**Hand-over after the customer visit: collaborative arm for machine tending and palletising**

The customer loads machines and stacks boxes over two shifts, with people working alongside. They want a six-axis collaborative robot arm that operators teach by leading the tool by hand. Our control box and pendant stand apart and are not part of this job.

- Volume: 1,000 arms a year.
- Payload 16 kg, with its centre up to 50 mm in front of the tool flange, anywhere in the reach.
- Reach 967.5 mm, from the shoulder axis to the last wrist axis.
- Repeatability ±0.05 mm.
- Every joint at 150°/s or more.
- Programs must not need unwinding: at least 300° each way per joint, 140° at the elbow.
- Mass 45 kg at most, so that two people can lift it into place.
- Floor mounted on their existing pedestals: four M10 bolts on a 185 mm circle, and two 8 mm dowels on the same circle, 45° from the bolts.
- Tools fit ISO 9409-1-50-4-M6. They need 24 V at 0.7 A, digital and analogue signals, and RS485 at the wrist.
- Supply from our control box: 48 V DC, 600 W on average, with CAN commands.
- Dust and splashed coolant: IP54. Nothing may hang outside the arm where it could snag.
- ISO 10218-1 applies. The arm must stop when it touches someone.
- If power fails, the load may sink by 40 mm at most. One person must then be able to free a dead joint with simple hand tools.
- Their fitters want to change a failed joint at the cell, without sending the arm away.

Cost aim: €7,000 to build, without the control box. They have a cheaper offer for a smaller arm, so this figure matters.

---

## What 16 kg asks of each joint

The joints are J1 (vertical), J2 (shoulder), J3 (elbow) and J4 to J6 (wrist). The links are 480 and 370 mm, and the wrist adds 117.5 mm, which gives the 967.5 mm reach.

The worst load point lies further out. With the tool turned outward, its centre is 480 + 370 + √(117.5² + 153.5²) = 1,043 mm from J2. The payload then asks 157 N × 1.043 m = 164 N m. The arm adds about 16.7 kg × 9.81 × 0.65 m = 106 N m, from estimated masses.

| Joint | Static need, N m | Motor through gear | Gear peak | Brake slips at |
|---|---|---|---|---|
| J1 | acceleration only | 280 | 433 | 426 |
| J2 | 270 | 280 | 433 | 426 |
| J3 | 122 | 129 | 204 | 182 |
| J4 | 33 | 40 | 70 | 61 |
| J5 | 25 | 40 | 70 | 61 |
| J6 | 0 with a centred load | 40 | 70 | 61 |

Two shifts mean that the continuous figure must carry the static load. At J2 that is 3.5 N m × 101 × 0.8 = 283 N m, rated at 280. The difference between 433 and 270 N m is left for acceleration.

J1's output bearing also takes the J2 moment as tilt, plus the arm's sideways offset. Its rating must be confirmed with the gear supplier.

## Six joints from three sizes

| Choice | Taken | Rejected, and why |
|---|---|---|
| Joint sizes | three: two large, one medium, three small | One size: six large joints at about 9.5 kg are 57 kg, over the limit. Six sizes: twice the moulds and dies |
| Gear | strain wave, hollow | Planetary: 3 arcmin of play is 0.9 mm at 1 m |
| Wires | through the joint's centre | Outside loops snag and limit the turn |
| Brake | sprung pin and slipping star | Friction holding brake: no sag, but a larger and dearer unit round a hollow shaft |
| Housing | gravity die casting | Milling: the large one needs a block of about 12 kg. Pressure die casting: dear dies for 1,000 to 3,000 a year |

Each joint is a T. Its output is at one end, its electronics are under a cap at the other, and a neighbouring link bolts to a side branch. Barrels are about 150, 117 and 87 mm across. The forearm stands 123.5 mm beside the upper arm, which leaves 26 mm between their straight tubes when they fold.

## No play, and a hole for the wires

The flexspline is held and the circular spline drives the output, so the ratio is 101. At 178°/s the large motor turns at 2,996 rpm.

Gear, stator and rear plate sit in three stepped bores, all cut from the housing's front. A tube fixed to the output flange runs back through the hollow motor shaft. It carries the wires and turns the absolute encoder. At 20 bits, one count is 0.006 mm at 1 m.

Two power and two CAN wires pass each tube. A grommet grips them at both ends, so they twist over the length between. In the wrist, one turn over 105 mm takes up 1.6 mm of wire; 3 mm of slack is allowed. The wires' life in twisting over two shifts is to be tested.

## Holding the load without power

A spring throws a pin between the four teeth of a star on the motor shaft. The star is 1.2 mm spring steel, to keep the suddenly stopped mass small. It slips between two linings: for the large joint, 0.35 × 255 N × (42.5 + 52) mm / 2 = 4.2 N m, or 426 N m at the output.

Four teeth allow 90° of motor travel, which is 0.89° at the joint. From rest, J2 to J5 together can let the load sink about 30 mm, plus what it falls while the pin moves. J2 gains 270 N m × 0.0155 rad = 4.2 J on the way, and with 426 − 270 = 156 N m to absorb it the star slips for another 28 mm. J3, with only 182 − 122 = 60 N m to spare, slips for 18 mm more, and J4 and J5 for 5 mm: about 81 mm in all, before gear friction. Eight teeth would halve this, but that leaves nothing for the pin's delay, and a moving star would offer the pin two fifths of the tooth pitch at most. If the arm is already moving down at speed, the star slips and the load sinks much further. Even the gear's peak leaves only 163 N m to stop it, so from 150°/s at full reach 16 kg runs on at least 0.38 m. The brake must catch with less free travel, if need be as the friction brake rejected above; its travel, delay and slip torque have still to be worked out. The control software limits downward speed, to a figure worked out from load, reach, free travel and brake delay that keeps the sink within 40 mm, so this figure waits for the brake. The brake costs money, the limit cycle time.

The pin's tail stands through the drive board. With the cap off, a finger frees the joint once the load is supported.

## Couplings tightened from outside

Gear and wires fill the joint, so no spanner reaches screws from within. Ten hexagon screws therefore wait loosely in each socket. Their heads pass through keyholes in the mating flange, a 12° twist seats them, and a radial screw fixes the angle. An open-ended torque spanner works in the 5 to 8 mm gap.

On the large coupling, 9 N m gives about 7.5 kN per M6 screw. Friction holds 10 × 7.5 kN × 0.15 × 63.5 mm = 714 N m, against the gear's 433.

At a joint, a split acetal ring and a rubber band then close the gap. At a tube's end, a rubber ring does.

## Materials and processes at 1,000 arms a year

| Pieces | Material | Process and what it asks |
|---|---|---|
| Housings | A356, heat treated | gravity die cast; 0.8 to 1.2° draft, 0.9 mm stock on machined faces; milled, drilled, painted |
| Base | A356 | gravity die cast, faced, drilled, milled, painted |
| Upper arm, forearm, elbow | A356 | cast round sand cores; tubes turned, elbow sockets milled, painted |
| Caps | PC-ABS | injection moulded; 2.8 mm wall, 1.5° draft |
| Output flanges, tool flange | 7075-T6 | turned, milled, anodised |
| Front rings, bearing plates, tool ring and body | 6061-T6 | turned, drilled, rear plates also milled; rings and tool body anodised |
| Motor shafts, brake hubs | 42CrMo4 | turned and ground; hubs hardened |
| Cable tubes | C45 | turned, hardened at the seal, ground |
| Brake stars, clamp rings | spring steel | laser cut |
| Encoder plates | 5052-H32, 3 mm | laser cut, bored, tapped |
| Sliding rings; bands | acetal; NBR | injection; compression moulded |
| Circuit boards | FR4 | machine placed |

The forearm's neck, 60.9 mm outside and 50.9 inside, is its weakest tube section. J3's peak gives 204 N m / 11,350 mm³ = 18 MPa there, against about 60 MPa that A356-T6 endures in fatigue. That leaves out the sharp corner where the neck meets the keyhole flange: its fatigue strength has to be worked out, and the corner rounded if it falls short.

Gears, motors, bearings, seals, encoders, solenoids and connectors are bought.

## Heat, supply and the tool end

Each joint has its own drive board. On the large and medium ones, an aluminium block and a soft pad carry the transistors' heat into the encoder plate. Power wires are 2.5 mm² as far as J3 and 0.75 mm² from there to J6.

The tool end has its own converter, 24 V at 0.8 A, and a guiding button. That is about 0.4 A from 48 V, behind a 1 A fuse. The signal port has eight poles and the RS485 port four, so their plugs cannot be swapped.

Lip seals keep grease from motor and encoders. A 2 mm O-ring, squeezed 25%, seals each cap.

## Bench first, then base outward

Each joint is completed on the bench: stator, shaft, front plate, gear, brake, output, encoders, board. The gear's screws are tightened while the wave generator turns, so that the gear centres itself. The arm is then coupled from the base outward, and the caps go on last.

To change a joint, a fitter opens the caps, disconnects the wires, takes off the rings and undoes the two couplings.

## Against the brief

| Target | Verdict |
|---|---|
| 16 kg, 50 mm in front of the flange | not shown: on estimated masses and 80% gear efficiency J2 needs 270 of 280 N m, too close to call until the parts are weighed; heating over a full work cycle, gear life and bearings to be confirmed |
| Reach 967.5 mm | met |
| ±0.05 mm | to be tested |
| 150°/s | slowest joint is laid out for 178; to be tested under load; missed at J2 and J3 on loaded downward moves, and near people, because speed is limited there: can the customer's cycle bear that? |
| 300°, elbow 140° | the joints themselves turn 360° and 161° each way; missed in use at J2, because the elbow strikes the pedestal before it can pass beneath the base: will the customer's programs do with the turn that is left? |
| 45 kg | met: 38 kg, estimated |
| Pedestal and tool patterns | met: four 11 mm holes and two 8 mm dowel holes, 45° apart on 185 mm; four M6 and a 6 mm dowel hole on 50 mm, with a 63 mm spigot |
| Tool supply and signals | provided for: 24 V, 0.8 A, two ports; the converter to be tested at full load |
| 48 V, CAN | provided for: 48 V motors, two power and two CAN contacts at the base; to be tested with our control box |
| 600 W average | to be tested on the customer's cycle |
| IP54 | to be tested, above all at the sliding rings, and with the customer's coolant on the PC-ABS caps |
| Nothing outside | met for the arm's own wiring |
| Stop on contact, ISO 10218-1 | to be tested; contact is sensed from motor current. At 150°/s a swung load runs on at least 0.14 m even at the gear's peak, so safety-rated speed and force limits apply near people, set by measured contact forces, also in the gap between the folding tubes; that the drives, with one microcontroller on each board, keep these limits despite a fault is still to be shown, if need be with a second, independent channel |
| Sink 40 mm at most | missed: from rest about 81 mm before gear friction, plus the pin's delay, and much more when the arm is moving down at speed, because the star slips; the changed brake to be tested |
| Free a dead joint | provided for by the pin's tail, while a friction brake would need its own hand release; at J2 the load and arm weigh 270 N m / 1.043 m = 259 N at the tool, so a prop that one person can set has to be worked out; hand force to be tested |
| Joint change at the cell | provided for; to be tried with fitters |
| Teaching by hand | provided for by the guiding button; without torque sensors the drives feel the hand only through the gears' friction, so the guiding force is to be tested |
| €7,000 | not costed, so the parts list has to be priced before release; three shared sizes, castings and the pin brake serve it, a friction brake would not |

Weak spots that stay open:

- J2 has only 4% of continuous torque in hand, and J3 5%. If the weighed parts ask for more, they need stronger motors.
- The large brake slips just 2% below the gear's peak, so each stack is measured before it is pressed on. Friction can drift further than that in use, so the changed brake needs a new margin.
- There are no hard stops. Software alone protects the wires from over-twisting, so its limits must be shown to hold despite a fault, or stops added.
- The output encoder reads one turn, and the board stores the count of turns. A joint freed and turned far without power must be referenced again.

The model that follows doesn't have the brake with less free travel. The arm is not released without it, nor before the parts list is priced, the downward speed limit and the limits near people are set and the latter are shown to hold despite a fault, nor unless the customer answers yes to both questions above.

design.py (build123d, millimetres) builds the pieces and their assembly, and ends with product, the parts list, where each made piece names the folder of its shop programs. Its other words: bodies: what moves as one, the first standing still; joins: how the copies of a body hold; joints: a tree, each at 0 in the pose drawn; stops: copies that meet at the end of a range; couples: gears, screws, belts and cables; cables: drawn only; order: each copy with the way it comes from, and how far; show: about six seconds of the product at work; stands: false if it is held, hung or bolted down; mounted: what a wall, door or bench holds; yearly: how many are made in a year; spec: the ratings, loads, sizes and flows of such a product; drives: what moves each axis; tools: tool points with their payload; unit: two parts of one bought reducer or screw. Part 1 of 3:

FILE: design.py
"""Six-axis collaborative arm: 16 kg payload, 967.5 mm reach, six T-shaped joint modules in three sizes."""
import math
from functools import cache

from build123d import *


# ---------------------------------------------------------------- axes and pose
SHOULDER_HEIGHT, UPPER_ARM, FOREARM, ELBOW_OFFSET = 163, 480, 370, 123.5
FLANGE_REACH = 103.5  # from J5 to the face of the tool flange
POSE = (180, -45, -98, 37, -49, 0)  # each housing's turn against the link on its output

# ---------------------------------------------------------------- fits and threads
LEAD = 0.4  # lead-in chamfer
SLIP, PLAY, GLUE, SEAT = 0.1, 0.12, 0.08, 0.01  # on diameter: plain pilots, couplings, bond line, tight bearing seats
FIT = 0.02  # on diameter: the small pilots that centre cable tube and output encoder
BUSH_PRESS, RUBBER_PRESS = 0.05, 0.3  # on diameter
PITCH = {2: 0.4, 2.5: 0.45, 3: 0.5, 4: 0.7, 5: 0.8, 6: 1}
CLEARANCE = {2: 2.4, 2.5: 2.9, 3: 3.4, 4: 4.5, 5: 5.5, 6: 6.6}
CAP_HEAD = {2: 3.8, 2.5: 4.5, 3: 5.5, 4: 7, 5: 8.5}  # ISO 4762
BUTTON_HEAD = {2.5: (4.7, 1.4), 3: (5.7, 1.65), 4: (7.6, 2.2)}  # ISO 7380
NYLON_WASHER = {3: (3.2, 7, 0.5), 4: (4.3, 9, 0.8)}  # ISO 7089
HEX_HEAD, CAPTIVE_WASHER = {4: (7, 2.8), 5: (8, 3.5), 6: (10, 4)}, {4: (8, 0.5), 5: (9, 1), 6: (11, 1.6)}  # ISO 4017, ISO 7092
COUNTERBORE = {3: 6, 4: 8, 5: 10}
SUNK_HEAD, CROSS_HEAD = 2.24, 2.1  # ISO 10642 and ISO 7046 heads, in diameters
DRAFT, DIE_STOCK = 1.2, 0.9  # of the housings, which are gravity die cast

# ---------------------------------------------------------------- common to all modules
SWELL, BEAD, RIM_SLANT = 0.8, 0.8, 15  # the barrel over its nose, the rim over the barrel, the rim's angle
CAP_WALL, CAP_FLOOR, CAP_DRAFT, CAP_GROOVE = 2.8, 2.5, 1.5, 0.9
CROWN, CROWN_INSET, SHOULDER = 1.2, 4.5, (4, 2.5)  # a wrist cap's raised top, and the chamfer round it
CORD, CORD_GROOVE = 2, (2.6, 1.5)  # O-ring under the cap, squeezed 25%, and its groove
RIM_WALL, CAP_LIP, CAP_PLAY = 2, 1.5, 0.2  # the cap's lip stands in a counterbore of the rim
LEDGE, TWIST = 1, 12  # what a flange stands out of its socket; the turn that seats the screw heads
COUPLING_ANGLES = [a for a in range(0, 360, 30) if a % 180]
SLIDE_RING, RING_SPLIT, CLAMP_GAP = 1.5, 1, 0.3
SQUEEZE = 0.3  # what a rubber ring is wider than its room
RATIO = 101  # 100:1 gear with the flexspline held and the circular spline as output
GEAR_SCREWS, FLANGE_SCREWS, TUBE_SCREWS, BRAKE_TEETH = 12, 16, 4, 4
GEAR_RECESS, FLEX_FLANGE, FLEX_WALL, PILOT_STEP = 2, 3, 0.6, 1.5
DOWEL, DOWEL_LENGTH, DOWEL_ANGLE = 3, 8, 180 / FLANGE_SCREWS
DOWEL_SLOT = (DOWEL + 1, DOWEL + FIT)  # radial, so that the pilot alone centres the output flange and the dowel only clocks it
BEARING_WIDTH, BEARING_RING, SEAL_WIDTH, WAVE_WASHER, PLATE_LIP, REAR_LIP, FRONT_PLATE = 7, 1.9, 4, 0.8, 1.5, 2.5, 3
BRAKE_SHEET, LINING, LINING_FRICTION, BRAKE_PLAY, BRAKE_FLAT = 1.2, 0.8, 0.35, 0.25, 0.8
TOOTH_TIP, TOOTH_FLANK, RETAINER, RETAINER_GROOVE, HUB_LAND = 3, 30, 0.6, (0.7, 0.5), 1
PIN_GAP, PIN_STROKE, PIN_PLAY, PIN_TAIL, TAIL_HOLE, BUFFER, PIN_BUSH = 0.7, 3, 0.06, 3, 4.5, 4, 5
ENCODER_PLATE, CODE_DISC, READER, READ_GAP = 3, 1.5, (11, 14, 2.5, 4), 0.5  # reader: radial, across, thin and thick part
READER_SCREWS = [(2.5, -4.5), (2.5, 4.5)]
OUTPUT_HUB, SET_SCREW = 6, (2.5, 4)  # of the output encoder's ring
TUBE_BEARING, TUBE_BEARING_RING, TUBE_BEARING_FLANGE = 4, 1.2, 0.8  # 67 series, flanged
TUBE_FLANGE, TUBE_SCREW, TUBE_LEAD_IN, GROMMET, GROMMET_LIP, PLUG_HOLE = 3, 3, (0.7, 2), 4, 1, 9
STANDOFF, BOARD = 15, 1.6
HEAT_BLOCK, HEAT_SCREWS, HEAT_SCREW_DEPTH, GAP_PAD = (36, 20, 13), [(-10, 0), (10, 0)], 7, 2.5
STANDOFF_ANGLES, SOLENOID_ANGLE = (30, 150, 270), 90
CAN_SOCKET, CAN_PITCH, SIGNAL_SOCKET = (3.7, 6.8, 5.7), 1.25, (3, 8, 6.3)  # Molex PicoBlade and JST SH, with their plugs
BRAKE_SOCKET = (3, 4, 6.3)  # JST SH with two poles, so that no encoder's plug fits the brake's 12 V
CAN_WIRE, SIGNAL_LEAD, THIN_WIRE, WIRE_GAP, SLEEVE_WALL = 1, 1.3, 1, 0.4, 0.5
BEND, LOOP = 3.4, 4.4  # a wire's bend radius, in diameters, and the radius of a lead's service loop


class Module:
    """Sizes of a joint module. Its origin is where its axis (z, toward the cap) meets that of its side branch (x)."""

    def __init__(m, size):
        of = lambda *three: three[size]
        m.name = of("Large", "Medium", "Small")
        # outside
        m.d = of(150, 117, 87)
        m.nose = of(84, 61, 53)  # to the front of the housing
        m.out = of(101, 72.5, 64.5)  # to the next link
        m.side = of(96, 70, 53)  # to the end of the branch
        m.top = of(101, 82, 64)  # to the top of the cap
        m.rim = of(60.5, 43.5, 34.5)  # height of the slanted rim on the axis
        m.crease = of(18, 14, 11)  # rise of the curved crease
        m.blend = of(6, 5, 5)
        m.cap_edge, m.cap_bead = of(6, 6, 7.5), of(6, 5.5, 5)
        m.cap_pitch = of(8, 6, 0)  # of the cap's ribs
        m.post_angles = of((45, 135, 225, 315), (45, 135, 225, 315), (60, 180, 300))
        m.post_r, m.post_screw = of(65, 48.5, 35.5), of(4, 3, 3)  # the chucks of drill and tap pass inside the rim
        m.cap_notch = of(12, 9, 8)
        m.front_ring = of(8, 5, 4.5)
        m.seam = of(10, 8.5, 7)  # width of the ring at a tube's end
        m.band_bore = of(141, 109, 80)  # of the rubber rings as moulded; their seats stretch them by more than the mould strays
        # keyhole coupling
        m.pilot_d, m.pilot = of(143, 111, 81.5), of(7, 6, 5)
        m.coupling_d, m.coupling_screw, m.coupling_length = of(127, 98, 71), of(6, 5, 4), of(20, 16, 12)
        m.keyhole, m.keyhole_slot, m.slide_bore = of(12.5, 10, 8.6), of(6.4, 5.3, 4.3), of(140, 108.5, 79.5)
        m.locating_screw, m.locating_length, m.locating_depth = of(3, 2.5, 2.5), of(6, 5, 4), of(4.5, 3.5, 3)
        m.wall, m.rib, m.web = of(3.6, 3.2, 3), of(3.5, 3, 2.6), of(9, 7, 6)
        m.window = of(16, 13, 11)
        m.window_rise = 0.2 * m.d - of(2, 0, 0)  # between the centres of the wire window's ends; the large one stays under the rim's floor
        # strain wave gear, sizes 32, 25 and 17
        m.gear_size = of(32, 25, 17)
        m.fit = of(0.04, 0.04, 0.03)  # on diameter, the middle of H7/h7: the pilots of gear, bearing plates and output flange
        m.gear_d, m.gear_circle, m.gear_length = of(142, 110, 80), of(132, 102, 74), of(27, 22, 17)
        m.spline_d, m.spline_circle, m.spline_length = of(110, 85, 60), of(100, 77, 54), of(15, 11.5, 11.5)
        m.race_d, m.flex_d, m.generator = of(117, 90, 66), of(81, 63, 43), of(12, 9, 7)
        m.gear_screw, m.gear_screw_length, m.flange_screw_length = of(5, 4, 3), of(45, 35, 30), of(30, 20, 20)
        # frameless motor and its shaft
        m.stator_d, m.stator_bore, m.stack, m.winding = of(110, 85, 60), of(68, 52, 38), of(38, 26, 16), of(9, 7, 5)
        m.stack_top, m.rear_plate = of(3, 5, -2.5), of(6, 5, 4.5)
        m.journal, m.bearing_d, m.seal_d, m.shaft_bore = of(40, 30, 20), of(52, 42, 32), of(47, 37, 26), of(28, 22, 14)
        m.preload = of(215, 130, 70)  # N, of the wave washer, which holds the shaft against the wave generator's thrust
        m.washer_strip, m.washer_waves, m.washer_free = of(0.6, 0.6, 0.5), of(5, 4, 3), of(2.2, 2.2, 2.5)
        m.press = of(0.06, 0.05, 0.04)  # on diameter, between ground faces
        m.tube_d, m.tube_bore, m.tube_bearing_d = of(20, 17, 12), of(17, 14, 9.5), of(27, 23, 18)
        m.tube_seal_d, m.tube_seal = of(30, 23, 16), of(5, 3, 3)  # keeps the gear's grease out of the hollow shaft
        # pin brake
        m.brake_d, m.teeth_d, m.brake_flange = of(52, 41, 29), of(62, 50, 37), of(2.5, 2, 1.5)
        m.spring_wall, m.spring_free, m.spring_fitted, m.spring_force = of(3.5, 3, 2.2), of(9, 7.5, 5), of(3, 2.5, 1.6), of(255, 140, 67)
        m.solenoid_d, m.solenoid_length = of(19, 19, 13), of(14, 14, 12)
        m.solenoid_thread, m.solenoid_pitch = of(12, 12, 8), of(1, 1, 0.75)
        m.pin_d, m.pin_foot, m.pin_bush_d, m.buffer_d = of(6, 6, 4), of(5, 5, 3), of(7, 7, 4.5), of(14, 14, 10)
        # encoders and drive board
        m.disc_d, m.disc_hub, m.reader_angle = of(49, 35, 28), of(5, 3.5, 2.7), of(20, 20, 285)
        m.spacer, m.post = of(25, 18, 15), of(45, 35, 32)
        m.board_d, m.standoff_r = of(118, 100, 78), of(52, 44, 32)
        m.bridge, m.bridge_pitch = of((13, -35.5), (5, -28.5), (4, -20)), of(7, 7, 5)  # the middle of the board's three half bridges
        m.heat_blocks = [m.bridge] * of(1, 1, 0)  # a wrist's bridge loses under 1 W and needs none
        m.terminal, m.terminal_entry, m.terminal_pitch = of((18.4, 20.3, 29.3), (12.5, 12.7, 21.5), (9, 10, 11.4)), of(9, 6, 3.5), of(10.16, 6.35, 5)
        m.terminal_pin, m.terminal_rows = of(1.8, 1.8, 1.3), of((-2.5, 2.5), (-2.5, 2.5), (0,))
        m.terminal_places = of(((26, -1.5), (-38, -1.5)), ((26, -1.5), (-30, 2.5)), ((18, -1.5), (-25, -1.5)))
        m.can_r, m.can_y = of(34, 24, 16), of(16, 15.5, 10.5)
        m.motor_socket, m.motor_pitch, m.motor_pin = of((24, 21, 8.5), (19, 13.7, 5.6), (13.5, 11.8, 8.5)), of(6, 3.5, 3.96), of(3, 1.9, 1.7)
        m.lead_angle, m.motor_lead_r, m.riser_r = of(225, 210, 220), of(45, 36, 25.5), of(56, 47.5, 35.5)  # the motor's leads at the winding and at the board
        m.motor_wire, m.motor_slot, m.lead_window = of(3, 2.2, 1.5), of(5, 4, 3.5), of(11, 20, 20)
        m.wire, m.tube_wire = of(2.6, 2.6, 1.8), of(2.6, 1.8, 1.8)  # the 48 V wires in the branch and in the cable tube
        # ratings, N m and degrees a second; masses of the bought units, g
        m.motor_torque, m.rated, m.peak = of(3.5, 1.6, 0.5), of(280, 129, 40), of(433, 204, 70)  # rated: motor x 101 x 0.8; peak: the gear's
        m.speed, m.amps = of(178, 267, 237), of(25, 17, 5)  # amps: at the motor's rated torque
        m.terminal_amps, m.terminal_mm2, m.socket_amps = of(76, 41, 17.5), of(16, 6, 2.5), of(60, 30, 10)
        m.gear_grams, m.stator_grams, m.rotor_grams = of(3100, 1440, 630), of(1750, 760, 260), of(520, 200, 70)

        # what follows from them, along the axis from the output to the cap
        m.r = m.d / 2 + SWELL
        m.flange_face = -m.out - m.pilot
        m.gear_face = -m.nose + GEAR_RECESS
        m.spline_face = m.gear_face - m.spline_length
        m.gear_seat = m.gear_face + m.gear_length
        m.plate_seat = m.gear_seat + FRONT_PLATE
        m.shaft_start = m.spline_face + PILOT_STEP + 1
        m.front_bearing = m.gear_seat + PLATE_LIP + SEAL_WIDTH + 0.5 + WAVE_WASHER
        m.stack_bottom = m.stack_top - m.stack
        m.sleeve_top = m.stack_top + m.winding + PILOT_STEP + 0.5
        m.plate_top = m.sleeve_top + m.rear_plate
        m.rear_bearing = m.plate_top - REAR_LIP - BEARING_WIDTH
        m.encoder_plate = m.plate_top + m.spacer
        m.encoder_top = m.encoder_plate + ENCODER_PLATE
        m.shaft_end = m.encoder_plate - READER[2] - READ_GAP
        m.brake_top = m.shaft_end - m.disc_hub
        m.star = m.brake_top - m.brake_flange - LINING - BRAKE_SHEET
        m.clamp_ring = m.star - LINING - BRAKE_SHEET
        m.retainer = m.clamp_ring - m.spring_fitted - RETAINER
        m.brake_bottom = m.retainer - HUB_LAND
        m.output_disc = m.encoder_top + READER[2] + READ_GAP
        m.tube_end = m.output_disc + OUTPUT_HUB + TUBE_LEAD_IN[1]
        m.board = m.encoder_top + STANDOFF
        m.board_top = m.board + BOARD
        m.post_top = m.encoder_top + m.post
        # and across it
        m.flange = m.pilot + LEDGE
        m.band = m.out - m.nose - m.front_ring - SLIDE_RING
        m.spline_pilot, m.rear_pilot = m.flex_d + 5, m.stator_d - 3
        m.hub_seat, m.rotor_seat = m.journal - 2, m.journal + 6
        m.tube_flange_d, m.tube_circle = m.tube_d + 19, m.tube_d + 10
        m.brake_sleeve = m.hub_seat + 4
        m.lining_bore = m.brake_sleeve + 2 * BRAKE_PLAY
        m.slip = LINING_FRICTION * m.spring_force * (m.lining_bore + m.brake_d) / 2000  # N m at the rotor, on two faces
        m.pin_r = (m.teeth_d + m.pin_d) / 2 + 0.6
        m.plug_r = m.riser_r - BEND * m.motor_wire
        m.reader_r = m.disc_d / 2 + 1.5
        m.plate_d = 2 * m.post_r + 2 * m.post_screw + 1
        m.harness_r = (m.stator_d / 2 + m.r) / 2
        m.harness_notch = m.harness_r - m.wire - 1
        m.thread_depth = m.coupling_length - m.flange + of(1.6, 1.3, 1.1)
        m.gear_angles = [m.post_angles[0] + 15 + k * 360 / GEAR_SCREWS for k in range(GEAR_SCREWS)]
        m.cord_r = m.r - 0.8
        m.rim_bore, m.rim_floor = 2 * (m.r - RIM_WALL), round(m.rim - m.r * math.tan(math.radians(RIM_SLANT)) - CAP_LIP - 1, 1)
        m.post_depth = 2 * m.post_screw + 1.5


LARGE, MEDIUM, SMALL = [Module(size) for size in range(3)]

# ---------------------------------------------------------------- base
BASE_D, BASE_PLATE, BASE_HEIGHT, BASE_DRAFT = 218, 20, SHOULDER_HEIGHT - LARGE.out, 1.5
BASE_CIRCLE, BASE_HOLE, BASE_SPOT, BASE_UNDER_SPOT, BASE_DOWEL = 185, 11, 21, 17, 8  # for four M10 bolts on ISO 7089 washers, and two 8 dowels
BASE_ROOM, BASE_FLOOR, BASE_BOSS, BASE_LOCATING = 134, 9, 14, 90
RELIEF_R, RELIEF_WIDTH, RELIEF_DEPTH, RELIEF_ANGLE = 86, 32, 10, 22.5  # pockets under the plate
BOSS_WIDTH, BOSS_HEIGHT, BOSS_FACE = 44, 46, 107
CONNECTOR_Z, CONNECTOR_BORE, CONNECTOR_HOLES, CONNECTOR_FLANGE, CONNECTOR_NUT = 26.5, 22, 26, (33, 1.5), (31, 10)
GASKET, GASKET_FITTED = 1, 0.8
LOCK_WASHER = (3.1, 5.6, 1)  # DIN 7980 M3, which keeps the connector's short screws tight as the gasket settles

# ---------------------------------------------------------------- links
UPPER_ARM_D, FOREARM_D, TUBE_WALL = 116, 79, 4.5
FLARE, COLLAR = 20, 3.5
FLARE_D = LARGE.d - 0.5  # so that the vise takes it
ELBOW_FACE, ELBOW_DROP, ELBOW_FULLNESS = 66, ELBOW_OFFSET - MEDIUM.out, 2.4
ELBOW_WALL, ELBOW_BORES = 5, (84, 56)
UPPER_ARM_LENGTH, FOREARM_LENGTH = UPPER_ARM - LARGE.side - MEDIUM.side, FOREARM - ELBOW_FACE - SMALL.side

# ---------------------------------------------------------------- tool end; z = 0 at its coupling, the flange below
TOOL_FACE = SMALL.out - FLANGE_REACH
TOOL_RING, TOOL_RING_BORE, TOOL_ROOM, TOOL_FLOOR, TOOL_END = 11.5, 56, 62, -21, -31
TOOL_SCREW_ANGLES, TOOL_SCREW_R = (45, 105, 165, 225, 285, 345), 35.5
TOOL_CORD, TOOL_CORD_R, TOOL_GROOVE = 1.5, 40.75, (2, 1.1)  # O-ring 80 x 1.5 between ring and body, and its groove
FLANGE_D, FLANGE_SINK, TOOL_CHAMFER, HOLE_MOUTH = 75, 3, 3.5, 7
SPIGOT_D, SPIGOT, RECESS_D, RECESS = 63, 7, 31.5, 6  # ISO 9409-1-50-4-M6
TOOL_CIRCLE, TOOL_THREAD, TOOL_DOWEL, TOOL_HOLE_DEPTH = 50, 6, 6, 6  # ISO 9409-1-50-4-M6
RECESS_SCREW, RECESS_SCREW_R, RECESS_RELIEF = 4, 12.5, 10.2
DRIVE_DOWEL, DRIVE_DOWEL_R = 5, 27  # two of them carry the torque into the flange
PORT_Z, PORT_ANGLES, BUTTON_ANGLE, PORT_THREAD, BUTTON_THREAD = -18.5, (0, 30), -55, (8, 1), (10, 0.75)
PORT_SEAT, PORT_INNER, PORT_THREAD_DEPTH = SMALL.d / 2 - 1, 27, 13.6
IO_POLES, RS485_POLES = 8, 4  # M8 sockets to IEC 61076-2-104, so that neither port takes the other's plug
TOOL_BOARD_D, TOOL_STANDOFF, TOOL_STANDOFF_R, TOOL_STANDOFF_ANGLES = 52, 5, 21, (75, 180, 270)
IO_SOCKET, TOOL_SOCKET, TOOL_SOCKET_X, TOOL_SOCKET_PITCH = (6.3, 10, 3), (6.3, 6, 3), -6, 12
BUTTON_SOCKET = (6.3, 4, 3)  # JST SH with two poles, so that no port's plug fits the button's input
BUS_SOCKET, BUS_PITCH, BUS_SOCKET_R, TOOL_BUS_ANGLE = (7.6, 11.9, 5.5), 2, 19, 128  # JST PH


# ================================================================ features that many pieces share
def tan(degrees):
    return math.tan(math.radians(degrees))


def polar(r, angle, z=0):
    return Rot(Z=angle) * Pos(r, 0, z)


def ring_of(r, angles, z=0):
    return [polar(r, a, z) for a in angles]


def spaced(count, first=0):
    return [first + k * 360 / count for k in range(count)]


FLIP = Rot(X=180)


def chamfered(corners):
    """A closed outline of (diameter, z) from corners (diameter, z) or (diameter, z, chamfer)."""
    points = []
    for before, corner, after in zip(corners[-1:] + corners[:-1], corners, corners[1:] + corners[:1]):
        here = Vector(corner[0] / 2, corner[1])
        for other in (before, after) if len(corner) > 2 else (None,):
            p = here + (Vector(other[0] / 2, other[1]) - here).normalized() * corner[2] if other else here
            points.append((round(2 * p.X, 4), round(p.Y, 4)))
    return points


def half_section(corners):
    """The sketch that a turned shape is revolved from."""
    with BuildSketch(Plane.XZ) as sketch:
        with BuildLine():
            Polyline([(d / 2, z) for d, z in chamfered(corners)], close=True)
        make_face()
    return sketch.sketch


def rod(d, z0, z1, mode=Mode.ADD):
    with Locations((0, 0, (z0 + z1) / 2)):
        Cylinder(d / 2, abs(z1 - z0), mode=mode)


def ring_section(bore, d, z0, z1):
    return half_section([(bore, z0), (d, z0), (d, z1), (bore, z1)])


def drill_depth(size, depth):
    return depth + 3 * PITCH[size]


def bore_down(d, depth):
    """A hole down from each of the current places."""
    Cylinder(d / 2, depth, align=(Align.CENTER, Align.CENTER, Align.MAX), mode=Mode.SUBTRACT)


def tapped(size, depth):
    """A blind thread down from each of the current places, drilled three pitches deeper."""
    bore_down(size, depth)
    bore_down(size - PITCH[size], drill_depth(size, depth))


def reamed(d, depth):
    """A blind reamed hole down from each of the current places, with the drill's run-on."""
    bore_down(d, depth)
    bore_down(round(d - 0.2, 1), depth + 0.6)


def mouth(hole, d):
    """A 90 degree countersink of diameter d down from each of the current places."""
    Cone(hole / 2, d / 2, (d - hole) / 2, align=(Align.CENTER, Align.CENTER, Align.MAX), mode=Mode.SUBTRACT)


def countersunk(size, depth, head=SUNK_HEAD):
    bore_down(CLEARANCE[size], depth)
    mouth(size, size * head)


def counterbored(size, depth):
    bore_down(CLEARANCE[size], depth)
    bore_down(COUNTERBORE[size], size + 0.5)


def locating_place(m):
    """Under the head of the radial screw, in a coupling's frame: z out of the socket's mouth, x toward this screw."""
    return Pos(m.d / 2 - 0.1, 0, -m.locating_depth) * Rot(Y=90)


def locating_spot(m):
    return math.ceil(BUTTON_HEAD[m.locating_screw][0])


def coupling_socket(m, at):
    """The female half of a coupling: a pilot bore, ten threads in its floor and the radial thread."""
    bore = [(0, -m.pilot), (m.pilot_d, -m.pilot), (m.pilot_d, -LEAD), (m.pilot_d + 2 * LEAD, 0), (0, 0)]
    revolve(at * half_section(bore), Axis(at), mode=Mode.SUBTRACT)
    with Locations([at * p for p in ring_of(m.coupling_d / 2, COUPLING_ANGLES, -m.pilot)]):
        tapped(m.coupling_screw, m.thread_depth)
    with Locations(at * locating_place(m)):
        bore_down(m.locating_screw, m.locating_length)
        rod(locating_spot(m), 0, 3, Mode.SUBTRACT)


def notch_size(m):
    """Width of the slot that the radial screw enters, and the radius at which it ends."""
    return m.locating_screw + 0.1, m.d / 2 - m.locating_length - 2


def keyhole_sketch(m):
    """Ten keyholes, open anticlockwise, and the slot for the radial screw."""
    r, (width, end) = m.coupling_d / 2, notch_size(m)
    with BuildSketch() as sketch:
        for angle in COUPLING_ANGLES:
            SlotArc(Edge.make_circle(r, start_angle=angle, end_angle=angle + TWIST), m.keyhole_slot)
            with Locations(polar(r, angle + TWIST)):
                Circle(m.keyhole / 2)
        with Locations((end + 10, 0)):
            SlotOverall(20, width)
    return sketch.sketch


def keyholes(m, at):
    extrude(at * Pos(Z=-m.pilot) * keyhole_sketch(m), m.flange, dir=Plane(at).z_dir, mode=Mode.SUBTRACT)


def lanes(power):
    """Diameter and place across the harness of the four bus wires, which lie side by side."""
    sizes = (power, power, CAN_WIRE, CAN_WIRE)
    return [(d, sum(sizes[:k]) + (d - sum(sizes)) / 2 + (k - 1.5) * WIRE_GAP) for k, d in enumerate(sizes)]


def side_face(m):
    """The frame of the coupling at the end of a housing's branch."""
    return Plane((m.side, 0, 0), x_dir=(0, 0, 1), z_dir=(1, 0, 0)).location


def rim_plane(m, above=0):
    return Plane(Pos(Z=m.rim + above) * Rot(Y=-RIM_SLANT))


def rim_ellipse(m, r, above=0):
    """Where a cylinder of radius r meets a plane parallel to the rim."""
    with BuildSketch(rim_plane(m, above)) as sketch:
        Ellipse(r / math.cos(math.radians(RIM_SLANT)), r)
    return sketch.sketch


# ================================================================ housing
@cache
def housing_skin(m, stock=0):
    """Barrel, nose and blended branch as one solid, with stock on the three faces that are machined."""
    with BuildPart() as skin:
        rod(2 * m.r, -m.side - 20, m.top + 20)
        with Locations(Rot(Y=90) * Rot(Z=180)):
            rod(m.d, 0, m.side + stock)
        fillet([e for e in skin.edges() if e.geom_type not in (GeomType.LINE, GeomType.CIRCLE)], m.blend)
        with BuildSketch(Plane.YZ):
            with BuildLine():
                y, z = m.r + 1, 1.5 - m.nose
                ThreePointArc((-y, z + m.crease), (0, z), (y, z + m.crease))
                Polyline((y, z + m.crease), (y, -2 * m.side), (-y, -2 * m.side), (-y, z + m.crease))
            make_face()
        extrude(amount=2 * m.side, both=True, mode=Mode.SUBTRACT)
        rod(m.d, -m.nose - stock, m.crease + 5 - m.nose)
        loft([rim_ellipse(m, m.r - BEAD, -8), rim_ellipse(m, m.r + BEAD, -2), rim_ellipse(m, m.r + BEAD, 2)], ruled=True)
        split(bisect_by=rim_plane(m, stock), keep=Keep.BOTTOM)
    return skin.part


def housing_bores(m):
    """(diameter, z of the floor) of the seats for gear and front plate, stator and rear plate, from the front."""
    return [(m.gear_d + m.fit, m.plate_seat), (m.stator_d + 2 * GLUE, m.stack_top), (m.rear_pilot, m.sleeve_top)]


def housing_seats(m):
    """The outline that is turned out of the front."""
    (gear, _), *_ = bores = housing_bores(m)
    corners, z = [(0, -m.nose), (gear + 2 * LEAD, -m.nose)], LEAD - m.nose
    for d, floor in bores:
        corners += [(d, z), (d, floor)]
        z = floor
    return corners + [(0, z)]


@cache
def front_core(m):
    """The room that the front slide leaves: the stepped bores, less stock and draft."""
    corners, z = [(0, -m.nose - DIE_STOCK)], -m.nose - DIE_STOCK
    for d, floor in housing_bores(m):
        floor += DIE_STOCK if d == m.rear_pilot else -DIE_STOCK
        corners += [(d - 2 * DIE_STOCK, z), (d - 2 * DIE_STOCK - 2 * (floor - z) * tan(DRAFT), floor)]
        z = floor
    with BuildPart() as core:
        revolve(half_section(corners + [(0, z)]), Axis.Z)
    return core.part


@cache
def rear_core(m):
    """The room under the cap, and the ring-shaped pocket between wall and stator sleeve, less the posts' bosses."""
    floor, top, high = m.plate_seat + m.web, m.sleeve_top + DIE_STOCK, m.rim + m.r * tan(RIM_SLANT) + 2
    inner, sleeve = 2 * (m.r - m.wall), m.stator_d + 2 * m.wall - 1
    grow = 2 * tan(DRAFT) * 0.7
    with BuildPart() as core:
        revolve(half_section([(0, high), (0, top), (sleeve, top), (sleeve + grow * (top - floor), floor, 0.8),
                              (inner - grow * (high - floor), floor, 0.8), (inner, high)]), Axis.Z)
        with BuildSketch(Plane.XY.offset(top)):
            with Locations(ring_of(m.post_r, m.post_angles)):
                Rectangle(m.r - m.stator_d / 2 + 6, 2 * m.post_screw + 0.5)
        extrude(amount=floor - top - 1, taper=-DRAFT * 0.7, mode=Mode.SUBTRACT)
    return core.part


@cache
def side_core(m):
    """The socket of the branch and the pockets between its ribs, rings and bosses; the wire window opens the barrel."""
    end, floor, deep = m.side + DIE_STOCK, m.side - m.pilot + DIE_STOCK, 0.45 * m.r
    lean, length = tan(DRAFT), m.side - m.pilot + DIE_STOCK - 0.45 * m.r
    along_x = Plane((0, 0, 0), x_dir=(0, 0, 1), z_dir=(1, 0, 0))
    boss = 2 * m.coupling_screw + 1
    rings = (0.3 * m.d, m.coupling_d - boss - m.rib)
    with BuildPart() as core:
        d = m.pilot_d - 2 * DIE_STOCK
        revolve(along_x * half_section([(0, deep), (d - 3 - 2 * lean * length, deep), (d - 3, floor), (d - 0.5, floor), (d, end), (0, end)]), Axis.X)
        for d in rings:
            wall = [(d - m.rib, floor), (d + m.rib, floor), (d + m.rib + 2 * lean * length, deep), (d - m.rib - 2 * lean * length, deep)]
            revolve(along_x * half_section(wall), Axis.X, mode=Mode.SUBTRACT)
        with BuildSketch(along_x.offset(floor)):
            with Locations(ring_of((rings[0] + rings[1]) / 4, COUPLING_ANGLES + [180])):
                Rectangle((rings[1] - rings[0]) / 2, m.rib)
        extrude(amount=-length, taper=-DRAFT, mode=Mode.SUBTRACT)
        with BuildSketch(along_x.offset(floor)):
            with Locations(ring_of(rings[1] / 2 + 10, COUPLING_ANGLES)):
                Rectangle(20, boss - 1)
        extrude(amount=-length, taper=-DRAFT, mode=Mode.SUBTRACT)
        rod(2 * m.r + 1, -m.side, m.side, Mode.SUBTRACT)
        with BuildSketch(along_x.offset(floor + 1)):
            with Locations((m.window_rise / 2, 0)):
                SlotOverall(m.window_rise + m.window, m.window + 1)
        extrude(amount=m.harness_r - floor - 1, taper=DRAFT)
    return core.part


@cache
def make_housing(m):
    with BuildPart() as housing:
        add(housing_skin(m))
        for core in (front_core, rear_core, side_core):
            add(core(m), mode=Mode.SUBTRACT)
        revolve(half_section(housing_seats(m)), Axis.Z, mode=Mode.SUBTRACT)
        rod(m.plate_d + 0.6, m.sleeve_top, m.sleeve_top + 2, Mode.SUBTRACT)
        rod(m.rim_bore, m.rim_floor, m.top, Mode.SUBTRACT)
        with Locations([p * FLIP for p in ring_of(m.gear_circle / 2, m.gear_angles, m.plate_seat)]):
            bore_down(m.gear_screw, m.web)
        with Locations(ring_of(m.post_r, m.post_angles, m.sleeve_top)):
            tapped(m.post_screw, m.post_depth)
        coupling_socket(m, side_face(m))
    return housing.part


# ================================================================ cap
@cache
def cap_outside(m):
    """The cap's outer form, solid: a drafted cup with a bead and a lip at its slanted rim, screw notches, and ribs or a raised crown."""
    low = m.rim - m.r * tan(RIM_SLANT) - 2
    r_top = m.r - 0.4 - (m.top - low) * tan(CAP_DRAFT)
    with BuildPart() as cap:
        if m.cap_pitch:
            revolve(half_section([(0, low), (2 * m.r - 0.8, low), (2 * r_top, m.top), (0, m.top)]), Axis.Z)
            fillet(cap.edges().sort_by(Axis.Z)[-1], m.cap_edge)
        else:
            ledge, crown = m.top - CROWN, 2 * (r_top - CROWN_INSET)
            revolve(half_section([(0, low), (2 * m.r - 0.8, low), (2 * r_top, ledge - SHOULDER[1]), (2 * (r_top - SHOULDER[0]), ledge),
                                  (crown, ledge), (crown - 0.4, m.top, 0.4), (0, m.top)]), Axis.Z)
        loft([rim_ellipse(m, m.r + 2 * BEAD, -1), rim_ellipse(m, m.r + 2 * BEAD - 0.06, m.cap_bead - 2.5),
              rim_ellipse(m, m.r + BEAD, m.cap_bead - 0.8), rim_ellipse(m, m.r - 3, m.cap_bead + 0.8)], ruled=True)
        split(bisect_by=rim_plane(m), keep=Keep.TOP)
        extrude(rim_ellipse(m, m.rim_bore / 2 - CAP_PLAY, -CAP_LIP), CAP_LIP + 1, dir=(0, 0, 1))
        with BuildSketch(Plane.XY.offset(m.post_top + CAP_FLOOR)):
            with Locations(ring_of(m.post_r + 15 - m.cap_notch / 2, m.post_angles)):
                SlotOverall(30, m.cap_notch)
        extrude(amount=10, taper=-3, mode=Mode.SUBTRACT)
        if m.cap_pitch:
            field = r_top - m.cap_edge - 1
            count = int(field / m.cap_pitch - 0.5)
            with BuildSketch(Plane.XY.offset(m.top)):
                for x in (k * m.cap_pitch for k in range(-count, count + 1)):
                    near_screw = abs(abs(x) - m.post_r * math.sqrt(0.5)) < m.cap_notch / 2 + 3
                    half = min(math.sqrt(field**2 - x**2), m.post_r * math.sqrt(0.5) - m.cap_notch / 2 - 3 if near_screw else field)
                    with Locations((x, 0)):
                        SlotOverall(2 * half, m.cap_pitch / 2, rotation=90)
            extrude(amount=-CAP_GROOVE, mode=Mode.SUBTRACT)
    return cap.part


@cache
def cap_room(m):
    """What the mould's core leaves free: the inside less the screw bosses, and the screw holes."""
    low = m.rim - m.r * tan(RIM_SLANT) - 2
    r_low, top = m.r - 0.4 - CAP_WALL, m.top - CAP_WALL
    with BuildPart() as room:
        revolve(half_section([(0, low), (2 * r_low, low), (2 * (r_low - (top - low) * tan(CAP_DRAFT)), top), (0, top)]), Axis.Z)
        fillet(room.edges().sort_by(Axis.Z)[-1], m.cap_edge - CAP_WALL)
        with BuildSketch(Plane.XY.offset(m.post_top)):
            with Locations(ring_of(m.post_r + 13 - m.cap_notch / 2, m.post_angles)):
                SlotOverall(30, m.cap_notch + 4)
        extrude(amount=10, taper=-3, mode=Mode.SUBTRACT)
        with Locations(ring_of(m.post_r, m.post_angles)):
            rod(CLEARANCE[m.post_screw], m.post_top - 1, m.post_top + CAP_FLOOR)
    return room.part


@cache
def cord_groove(m):
    width, depth = CORD_GROOVE
    with BuildPart() as groove:
        extrude(rim_ellipse(m, m.cord_r + width / 2), depth, dir=(0, 0, 1))
        extrude(rim_ellipse(m, m.cord_r - width / 2, -2), depth + 3, dir=(0, 0, 1), mode=Mode.SUBTRACT)
    return groove.part


@cache
def make_cap(m):
    with BuildPart() as cap:
        add(cap_outside(m))
        add(cap_room(m), mode=Mode.SUBTRACT)
        add(cord_groove(m), mode=Mode.SUBTRACT)
    return cap.part


# ================================================================ turned pieces of a module; z = 0 on the face that seats
def front_ring_profile(m):
    bore, spigot = m.spline_d + 1.5, m.gear_d - SLIP
    return [(bore, 0, LEAD), (bore, -GEAR_RECESS - m.front_ring, LEAD), (m.d, -GEAR_RECESS - m.front_ring, 0.2),
            (m.d, -GEAR_RECESS - CLAMP_GAP, 0.2), (spigot, -GEAR_RECESS - CLAMP_GAP), (spigot, 0, LEAD)]


@cache
def make_front_ring(m):
    thickness = GEAR_RECESS + m.front_ring
    with BuildPart() as ring:
        revolve(half_section(front_ring_profile(m)), Axis.Z)
        with Locations([p * FLIP for p in ring_of(m.gear_circle / 2, m.gear_angles, -thickness)]):
            counterbored(m.gear_screw, thickness)
    return ring.part


def output_flange_profile(m):
    """In the coupling's frame."""
    hub, recess = m.spline_face + m.out, TUBE_FLANGE + 0.3 - m.pilot
    return [(m.tube_d + FIT, hub + PILOT_STEP, LEAD), (m.tube_d + FIT, recess, LEAD), (m.tube_flange_d + 0.4, recess), (m.tube_flange_d + 0.4, -m.pilot, LEAD),
            (m.pilot_d - PLAY, -m.pilot, LEAD), (m.pilot_d - PLAY, LEDGE, 0.2), (m.spline_d, LEDGE), (m.spline_d, hub),
            (m.spline_pilot - m.fit, hub), (m.spline_pilot - m.fit, hub + PILOT_STEP, LEAD)]


def dowel_place(m, z=0):
    return polar(m.spline_circle / 2, DOWEL_ANGLE, z)


@cache
def make_output_flange(m):
    with BuildPart() as flange:
        revolve(half_section(output_flange_profile(m)), Axis.Z)
        keyholes(m, Location())
        with Locations([p * FLIP for p in ring_of(m.spline_circle / 2, spaced(FLANGE_SCREWS), -m.pilot)]):
            counterbored(m.gear_screw, 20)
        with BuildSketch(dowel_place(m)):
            SlotOverall(*DOWEL_SLOT)
        extrude(amount=20, both=True, mode=Mode.SUBTRACT)
        with Locations([p * FLIP for p in ring_of(m.tube_circle / 2, spaced(TUBE_SCREWS), -m.pilot)]):
            bore_down(TUBE_SCREW, 20)
    return flange.part


def sliding_ring_profile(m):
    return [(m.slide_bore, -LEDGE), (m.pilot_d, -LEDGE, 0.3), (m.pilot_d, 0), (m.d, 0), (m.d, SLIDE_RING), (m.slide_bore, SLIDE_RING)]


@cache
def make_sliding_ring(m):
    """Split, so that it goes on after the coupling is tightened; the band draws the split shut."""
    with BuildPart() as ring:
        revolve(half_section(sliding_ring_profile(m)), Axis.Z)
        with Locations((-m.d / 2, 0)):
            Box(m.d / 2, RING_SPLIT, 4 * SLIDE_RING, mode=Mode.SUBTRACT)
    return ring.part


def band_profile(m, room):
    return [(m.band_bore, -SQUEEZE / 2), (m.d, -SQUEEZE / 2), (m.d, room + SQUEEZE / 2), (m.band_bore, room + SQUEEZE / 2)]


@cache
def make_band(m, room):
    """The rubber band over a joint's gap, which presses the sliding ring on the front ring, or the seam ring at a tube's end."""
    with BuildPart() as band:
        revolve(half_section(band_profile(m, room)), Axis.Z)
    return band.part


def gear_holes(m):
    with Locations(ring_of(m.gear_circle / 2, m.gear_angles)):
        Hole(CLEARANCE[m.gear_screw] / 2)


def front_plate_profile(m):
    """It lies in the gear's bore, and the gear's screws clamp it between flexspline and housing, on flange sealant."""
    top, floor = m.front_bearing - m.gear_seat + BEARING_WIDTH, m.front_bearing - m.gear_seat - WAVE_WASHER
    return [(m.journal + 2, 0), (m.gear_d, 0, 0.2), (m.gear_d, FRONT_PLATE, LEAD), (m.bearing_d + 5, FRONT_PLATE), (m.bearing_d + 5, top, LEAD),
            (m.bearing_d, top, LEAD), (m.bearing_d, floor), (m.bearing_d - 3, floor), (m.bearing_d - 3, floor - 0.5),
            (m.seal_d, floor - 0.5, 0.3), (m.seal_d, PLATE_LIP), (m.journal + 2, PLATE_LIP)]


@cache
def make_front_plate(m):
    with BuildPart() as plate:
        revolve(half_section(front_plate_profile(m)), Axis.Z)
        gear_holes(m)
    return plate.part


def rear_plate_profile(m):
    hub, lip = m.rear_bearing - m.sleeve_top, m.rear_plate - REAR_LIP
    return [(m.bearing_d - 5, m.rear_plate, 0.2), (m.bearing_d - 5, lip), (m.bearing_d, lip), (m.bearing_d, hub, LEAD), (m.bearing_d + 5, hub, LEAD),
            (m.bearing_d + 5, -PILOT_STEP), (m.rear_pilot - m.fit, -PILOT_STEP, LEAD), (m.rear_pilot - m.fit, 0), (m.plate_d, 0, 0.2), (m.plate_d, m.rear_plate, LEAD)]


def motor_slot(m):
    """Length and width of the slot that the three motor leads pass."""
    return math.ceil(2 * m.motor_pitch + m.motor_wire + 2.5), m.motor_slot


def harness_notch(m):
    """The bus wires pass both plates and the board here."""
    with BuildSketch() as notch:
        with Locations((m.harness_notch + 15, 0)):
            RectangleRounded(30, m.window + 2, 3)
    return notch.sketch


def motor_place(m, z=0):
    return polar(m.motor_lead_r, m.lead_angle, z)


def pin_place(m, z=0):
    return polar(m.pin_r, SOLENOID_ANGLE, z)


@cache
def make_rear_plate(m):
    with BuildPart() as plate:
        revolve(half_section(rear_plate_profile(m)), Axis.Z)
        with BuildSketch():
            add(harness_notch(m))
            with Locations(motor_place(m)):
                SlotOverall(*motor_slot(m), rotation=90)
        extrude(amount=10, both=True, mode=Mode.SUBTRACT)
        with Locations(ring_of(m.post_r, m.post_angles, m.rear_plate)):
            bore_down(CLEARANCE[m.post_screw], m.rear_plate)
        with Locations(pin_place(m, m.rear_plate)):
            bore_down(m.pin_bush_d, m.rear_plate + PILOT_STEP)
            mouth(m.pin_bush_d, m.pin_bush_d + 2 * LEAD)
    return plate.part


def motor_shaft_profile(m):
    """z = 0 at the wave generator's end."""
    z = lambda level: level - m.shaft_start
    seat, journal, shoulder = m.hub_seat + m.press, m.journal + SEAT, z(m.front_bearing + BEARING_WIDTH)
    return [(m.shaft_bore, m.tube_seal + LEAD), (m.tube_seal_d, m.tube_seal + LEAD), (m.tube_seal_d, 0, 0.2),
            (seat, 0, LEAD), (seat, m.generator), (journal, m.generator, 0.2), (journal, shoulder), (m.journal + 3.5, shoulder),
            (m.journal + 3.5, shoulder + 1), (m.rotor_seat + 4, shoulder + 1), (m.rotor_seat + 4, z(m.stack_bottom)), (m.rotor_seat, z(m.stack_bottom)),
            (m.rotor_seat, z(m.rear_bearing) - 1, LEAD), (m.journal + 3.5, z(m.rear_bearing) - 1), (m.journal + 3.5, z(m.rear_bearing)), (journal, z(m.rear_bearing)),
            (journal, z(m.brake_bottom), 0.2), (seat, z(m.brake_bottom)), (seat, z(m.shaft_end), LEAD), (m.shaft_bore, z(m.shaft_end), LEAD)]


@cache
def make_motor_shaft(m):
    with BuildPart() as shaft:
        revolve(half_section(motor_shaft_profile(m)), Axis.Z)
    return shaft.part


def tube_seat(m):
    return m.flange_face + TUBE_FLANGE + 0.3


def cable_tube_profile(m):
    """The long taper at its end opens the lip of the tube seal."""
    end, (rise, run) = m.tube_end - tube_seat(m), TUBE_LEAD_IN
    return [(m.tube_bore, -TUBE_FLANGE, LEAD), (m.tube_flange_d, -TUBE_FLANGE, 0.2), (m.tube_flange_d, 0, 0.2), (m.tube_d, 0),
            (m.tube_d, end - run), (m.tube_d - 2 * rise, end), (m.tube_bore, end)]


@cache
def make_cable_tube(m):
    with BuildPart() as tube:
        revolve(half_section(cable_tube_profile(m)), Axis.Z)
        with Locations([p * FLIP for p in ring_of(m.tube_circle / 2, spaced(TUBE_SCREWS), -TUBE_FLANGE)]):
            countersunk(TUBE_SCREW, TUBE_FLANGE)
    return tube.part


def brake_hub_profile(m):
    """A sleeve with a flange, which is one of the two friction faces."""
    top = m.brake_top - m.brake_bottom
    return [(m.hub_seat, 0, LEAD), (m.brake_sleeve, 0, 0.3), (m.brake_sleeve, top - m.brake_flange), (m.brake_d, top - m.brake_flange), (m.brake_d, top), (m.hub_seat, top)]


def double_d(m, play=0):
    """The section of the hub's sleeve where it drives the clamp ring."""
    with BuildSketch() as section:
        Circle((m.brake_sleeve + play) / 2)
        Rectangle(m.brake_d, m.brake_sleeve + play - 2 * BRAKE_FLAT, mode=Mode.INTERSECT)
    return section.sketch


@cache
def make_brake_hub(m):
    width, depth = RETAINER_GROOVE
    with BuildPart() as hub:
        revolve(half_section(brake_hub_profile(m)), Axis.Z)
        revolve(ring_section(m.brake_sleeve - 2 * depth, m.brake_d, HUB_LAND, HUB_LAND + width), Axis.Z, mode=Mode.SUBTRACT)
        with BuildSketch():
            Circle(m.brake_d / 2)
            add(double_d(m), mode=Mode.SUBTRACT)
        extrude(amount=m.star - m.brake_bottom, mode=Mode.SUBTRACT)
    return hub.part


def clamp_ring_outline(m):
    with BuildSketch() as outline:
        Circle(m.brake_d / 2)
        add(double_d(m, BRAKE_PLAY), mode=Mode.SUBTRACT)
    return outline.sketch


@cache
def make_clamp_ring(m):
    with BuildPart() as ring:
        extrude(clamp_ring_outline(m), BRAKE_SHEET)
    return ring.part


def star_outline(m):
    """The flanks lean so that they meet the round buffer square."""
    tip, root = m.teeth_d / 2, m.brake_d / 2 - 1
    half = TOOTH_TIP / 2 + (tip - root) * tan(TOOTH_FLANK)
    with BuildSketch() as star:
        Circle(m.brake_d / 2)
        with Locations(ring_of(0, spaced(BRAKE_TEETH, 180 / BRAKE_TEETH))):
            Polygon((root, -half), (tip, -TOOTH_TIP / 2), (tip, TOOTH_TIP / 2), (root, half), align=None)
        fillet([v for v in star.vertices() if abs(Vector(v).length - m.brake_d / 2) < 0.01 and abs(v.Y) > 0.01], 2)
        Circle((m.brake_sleeve + BRAKE_PLAY) / 2, mode=Mode.SUBTRACT)
    return star.sketch


@cache
def make_brake_star(m):
    """Thin and light, because it alone is stopped dead when the pin catches it."""
    with BuildPart() as star:
        extrude(star_outline(m), BRAKE_SHEET)
    return star.part


def reader_place(m):
    return polar(m.reader_r, m.reader_angle)


def signal_places(m):
    """Where the leads of brake, motor encoder and output encoder begin their service loops."""
    aside = READER[1] / 2 + 6
    return [pin_place(m) * Pos(0, m.solenoid_d / 2 + 6) * Rot(Z=90),
            reader_place(m) * Pos(2.5, -aside) * Rot(Z=90), reader_place(m) * Pos(2.5, aside) * Rot(Z=90)]


def encoder_plate_outline(m):
    with BuildSketch() as outline:
        Circle(m.plate_d / 2)
        add(harness_notch(m), mode=Mode.SUBTRACT)
        with Locations(motor_place(m) * Pos(2.5 + m.lead_window / 2, 0)):  # passes the motor's plug and leads
            RectangleRounded(m.lead_window, m.motor_socket[1] + 2, 1.5, mode=Mode.SUBTRACT)
        with Locations(signal_places(m)[1]):  # passes the motor encoder's plug
            Circle(PLUG_HOLE / 2, mode=Mode.SUBTRACT)
    return outline.sketch


def heat_screws(m, z=0):
    return [Pos(*block, z) * Pos(*screw) for block in m.heat_blocks for screw in HEAT_SCREWS]

@cache
def make_encoder_plate(m):
    with BuildPart() as plate:
        extrude(encoder_plate_outline(m), ENCODER_PLATE)
        Hole((m.tube_bearing_d - SEAT) / 2)
        with Locations(ring_of(m.post_r, m.post_angles)):
            Hole(CLEARANCE[m.post_screw] / 2)
        with Locations(pin_place(m)):
            Hole(m.solenoid_thread / 2)
        with Locations(ring_of(m.standoff_r, STANDOFF_ANGLES)):
            Hole(1.5)
        with Locations([reader_place(m) * Pos(*p) for p in READER_SCREWS]):
            Hole(CLEARANCE[2] / 2)
        for place in heat_screws(m):
            with Locations(place):
                Hole(CLEARANCE[3] / 2)
    return plate.part


@cache
def make_heat_block():
    """Carries the bridge's heat from the gap pad into the encoder plate, whose spacers pass it to the housing."""
    with BuildPart() as block:
        Box(*HEAT_BLOCK, align=(Align.CENTER, Align.CENTER, Align.MIN))
        with Locations([Pos(*p) * FLIP for p in HEAT_SCREWS]):
            tapped(3, HEAT_SCREW_DEPTH)
    return block.part


def board_outline(m):
    with BuildSketch() as outline:
        Circle(m.board_d / 2)
        Circle(m.tube_bore / 2, mode=Mode.SUBTRACT)
        with Locations(ring_of(m.post_r, m.post_angles)):
            Circle(m.post_screw + 1.5, mode=Mode.SUBTRACT)
        add(harness_notch(m), mode=Mode.SUBTRACT)
        with Locations(polar(m.riser_r - 1.6 * m.motor_wire + 10, m.lead_angle)):  # the motor's leads come up here
            RectangleRounded(20, motor_slot(m)[0], 1.5, mode=Mode.SUBTRACT)
        with Locations(pin_place(m)):  # for the tail of the brake pin
            Circle(TAIL_HOLE / 2, mode=Mode.SUBTRACT)
    return outline.sketch


def motor_socket_place(m, z=0):
    return polar(m.plug_r - m.motor_socket[0] / 2, m.lead_angle, z)


def motor_pins(m):
    """From the middle of the motor's socket."""
    return [(3 - m.motor_socket[0] / 2, k * m.motor_pitch) for k in (-1, 0, 1)]


def terminal_pins(m):
    """Of each pole, from the middle of a power terminal."""
    return [[(x, k * m.terminal_pitch / 2) for x in m.terminal_rows] for k in (-1, 1)]


@cache
def make_drive_board(m):
    with BuildPart() as board:
        extrude(board_outline(m), BOARD)
        with Locations(ring_of(m.standoff_r, STANDOFF_ANGLES)):
            Hole(1.6)
        with Locations([motor_socket_place(m) * Pos(*p) for p in motor_pins(m)]):
            Hole(m.motor_pin / 2)
        with Locations(*m.terminal_places), Locations([pin for pole in terminal_pins(m) for pin in pole]):
            Hole(m.terminal_pin / 2)
    return board.part


# ================================================================ base
@cache
def base_pockets():
    """Four round pockets between bolts and dowels, and two long ones on the connector's axis."""
    with BuildPart() as pockets:
        with BuildSketch(Plane.XY.offset(-3)):
            with Locations(ring_of(RELIEF_R, [a + k * RELIEF_ANGLE for a in (90, 270) for k in (-1, 1)])):
                Circle(RELIEF_WIDTH / 2)
            for a in (0, 180):
                SlotArc(Edge.make_circle(RELIEF_R, start_angle=a - RELIEF_ANGLE, end_angle=a + RELIEF_ANGLE), RELIEF_WIDTH)
        extrude(amount=RELIEF_DEPTH + 3, taper=5)
    return pockets.part


@cache
def base_casting(stock=0):
    """The base as it leaves the die, with stock on its underside, its top and its connector face."""
    lean, top = 2 * tan(BASE_DRAFT), BASE_HEIGHT + stock
    with BuildPart() as base:
        revolve(half_section([(0, -stock), (BASE_D + lean * stock, -stock), (BASE_D - lean * BASE_PLATE, BASE_PLATE), (LARGE.d + lean * (BASE_HEIGHT - BASE_PLATE), BASE_PLATE),
                              (LARGE.d - lean * stock, top), (BASE_ROOM + lean * stock, top), (BASE_ROOM - lean * (BASE_HEIGHT - BASE_FLOOR), BASE_FLOOR), (0, BASE_FLOOR)]), Axis.Z)
        rounds = base.edges().filter_by(GeomType.CIRCLE)
        fillet([e for e in rounds if abs(e.center().Z - BASE_PLATE) < 0.1 and e.radius > 100], 2)
        fillet([e for e in base.edges().filter_by(GeomType.CIRCLE) if BASE_FLOOR - 0.1 < e.center().Z < BASE_PLATE + 0.1 and e.radius < 90], 3)
        height = BASE_HEIGHT - LARGE.pilot + 3 - BASE_FLOOR
        with Locations(ring_of(LARGE.coupling_d / 2 + 1, [a + BASE_LOCATING for a in COUPLING_ANGLES], BASE_FLOOR - 1 + height / 2)):
            Cone(BASE_BOSS / 2 + 1 + height * tan(BASE_DRAFT), BASE_BOSS / 2 + 1, height)
        with BuildPart() as boss:
            with BuildSketch(Plane.XY.offset(-stock)):
                with Locations((LARGE.d / 2 - 6, 0)):
                    Rectangle(BOSS_FACE - LARGE.d / 2 + 16, BOSS_WIDTH + 1, align=(Align.MIN, Align.CENTER))
            extrude(amount=BOSS_HEIGHT + stock, taper=BASE_DRAFT)
            fillet(boss.edges().filter_by(Axis.X).group_by(Axis.Z)[-1], 3)
        add(base_pockets(), mode=Mode.SUBTRACT)
        split(bisect_by=Plane(Pos(BOSS_FACE + stock, 0, BOSS_HEIGHT) * Rot(Y=90 - BASE_DRAFT * bool(stock))), keep=Keep.BOTTOM)
    return base.part


BASE_TOP = Pos(Z=BASE_HEIGHT) * Rot(Z=BASE_LOCATING)
CONNECTOR = Pos(BOSS_FACE, 0, CONNECTOR_Z) * Rot(Y=90)
CONNECTOR_SCREWS = ring_of(CONNECTOR_HOLES * math.sqrt(0.5), spaced(4, 45))
CONNECTOR_REACH = BOSS_FACE - (LARGE.coupling_d - BASE_BOSS) / 2 + 4


@cache
def make_base():
    with BuildPart() as base:
        add(base_casting())
        coupling_socket(LARGE, BASE_TOP)
        with Locations(ring_of(BASE_CIRCLE / 2, spaced(4, 45), BASE_PLATE)):
            CounterBoreHole(BASE_HOLE / 2, BASE_SPOT / 2, BASE_PLATE - BASE_UNDER_SPOT, BASE_PLATE)
        with Locations(ring_of(BASE_CIRCLE / 2, (90, 270), BASE_PLATE)):
            bore_down(BASE_DOWEL, BASE_PLATE)
        with Locations(CONNECTOR):
            bore_down(CONNECTOR_BORE, CONNECTOR_REACH)
            with Locations(CONNECTOR_SCREWS):
                tapped(3, 8)
    return base.part


# ================================================================ tubes and elbow
def neck(m):
    """Outside and bore of the neck that the screw heads stand round."""
    d = m.coupling_d - m.keyhole - 1.5
    return d, d - 2 * m.coupling_screw - 2


def tube_end(m):
    """The outside of a keyhole flange, its neck and the seat of the seam ring, in the coupling's frame."""
    return [(m.pilot_d - PLAY, -m.pilot, LEAD), (m.pilot_d - PLAY, LEDGE), (neck(m)[0], LEDGE), (neck(m)[0], m.seam - LEDGE),
            (m.pilot_d, m.seam - LEDGE), (m.pilot_d, m.seam), (m.d, m.seam)]


def flare_arc():
    """Start, middle and end (diameter, z) of the arc by which the upper arm runs out to the shoulder's diameter."""
    rise, z = (FLARE_D - UPPER_ARM_D) / 2, LARGE.seam + COLLAR
    radius = (rise**2 + FLARE**2) / (2 * rise)
    half = math.asin(FLARE / radius) / 2
    return (FLARE_D, z), (UPPER_ARM_D + 2 * radius * (1 - math.cos(half)), z + FLARE - radius * math.sin(half)), (UPPER_ARM_D, z + FLARE)


def tube_room(first, second, d, length):
    """The cored inside of a tube, from one flange face to the other."""
    bore = d - 2 * TUBE_WALL
    ramp = lambda m: m.seam + COLLAR + 2 + max(abs(bore - neck(m)[1]) * 0.8, 15)
    return [(neck(first)[1], -first.pilot), (neck(first)[1], first.seam + COLLAR + 2), (bore, ramp(first)), (bore, length - ramp(second)),
            (neck(second)[1], length - second.seam - COLLAR - 2), (neck(second)[1], length + second.pilot)]


def far_end(corners, length):
    return [(d, length - z, *rest) for d, z, *rest in reversed(corners)]


def upper_arm_outside():
    start, _, end = flare_arc()
    return tube_end(LARGE)[:-1] + [(FLARE_D, LARGE.seam), start, end] + far_end(tube_end(MEDIUM)[:-1] + [(UPPER_ARM_D, MEDIUM.seam)], UPPER_ARM_LENGTH)


def forearm_outside():
    end = tube_end(SMALL) + [(SMALL.d, SMALL.seam + 1.5), (FOREARM_D, SMALL.seam + COLLAR + 2)]
    return end + far_end(end, FOREARM_LENGTH)


UPPER_ARM_ROOM = tube_room(LARGE, MEDIUM, UPPER_ARM_D, UPPER_ARM_LENGTH)
FOREARM_ROOM = tube_room(SMALL, SMALL, FOREARM_D, FOREARM_LENGTH)
UPPER_ARM_END, FOREARM_END = Pos(Z=UPPER_ARM_LENGTH) * FLIP, Pos(Z=FOREARM_LENGTH) * FLIP


@cache
def make_upper_arm():
    with BuildPart() as tube:
        revolve(half_section(upper_arm_outside() + UPPER_ARM_ROOM[::-1]), Axis.Z)
        with BuildSketch(Plane.XZ):
            with BuildLine():
                start, middle, end = [(d / 2, z) for d, z in flare_arc()]
                ThreePointArc(start, middle, end)
                Polyline(end, (start[0], end[1]), start)
            make_face()
        revolve(axis=Axis.Z, mode=Mode.SUBTRACT)
        keyholes(LARGE, Location())
        keyholes(MEDIUM, UPPER_ARM_END)
    return tube.part


@cache
def make_forearm():
    with BuildPart() as tube:
        revolve(half_section(forearm_outside() + FOREARM_ROOM[::-1]), Axis.Z)
        keyholes(SMALL, Location())
        keyholes(SMALL, FOREARM_END)
    return tube.part


ELBOW_END = Plane((-ELBOW_FACE, 0, -ELBOW_DROP), x_dir=(0, 0, -1), z_dir=(-1, 0, 0)).location


def elbow_sections(wall=0):
    """Ellipses that fan round the inner corner, from J3's diameter to the wrist's."""
    corner, sections = ELBOW_FACE - MEDIUM.d / 2, []
    for k in range(9):
        turn = math.radians(k * 90 / 8)
        c, s = math.cos(turn), math.sin(turn)
        reach = ((abs(c) / (corner + MEDIUM.d)) ** ELBOW_FULLNESS + (s / (ELBOW_DROP + SMALL.d / 2)) ** ELBOW_FULLNESS) ** (-1 / ELBOW_FULLNESS)
        width = SMALL.d + (MEDIUM.d - SMALL.d) * c**2
        way = Vector(c, 0, -s)
        with BuildSketch(Plane(Vector(-ELBOW_FACE, 0, 0) + way * (corner + reach) / 2, x_dir=way, z_dir=(s, 0, c))) as section:
            Ellipse((reach - corner) / 2 - wall + 0.001, width / 2 - wall)
        sections.append(section.sketch)
    return sections


@cache
def elbow_skin():
    with BuildPart() as skin:
        loft(elbow_sections())
    return skin.part


@cache
def elbow_room(past=0):
    """The sand core: the bend's inside between the two end walls, and a bore through each of them."""
    walls = [m.pilot + drill_depth(m.coupling_screw, m.thread_depth) + 3 for m in (MEDIUM, SMALL)]
    with BuildPart() as room:
        loft(elbow_sections(ELBOW_WALL))
        for at, wall in zip((Location(), ELBOW_END), walls):
            split(bisect_by=Plane(at).offset(-wall), keep=Keep.BOTTOM)
        for at, wall, bore in zip((Location(), ELBOW_END), walls, ELBOW_BORES):
            with Locations(at):
                rod(bore, -wall - 4, past)
    return room.part


@cache
def make_elbow():
    with BuildPart() as elbow:
        add(elbow_skin())
        add(elbow_room(), mode=Mode.SUBTRACT)
        coupling_socket(MEDIUM, Location())
        coupling_socket(SMALL, ELBOW_END)
    return elbow.part


# ================================================================ tool end
TOOL_LOCATING = Rot(Z=180)
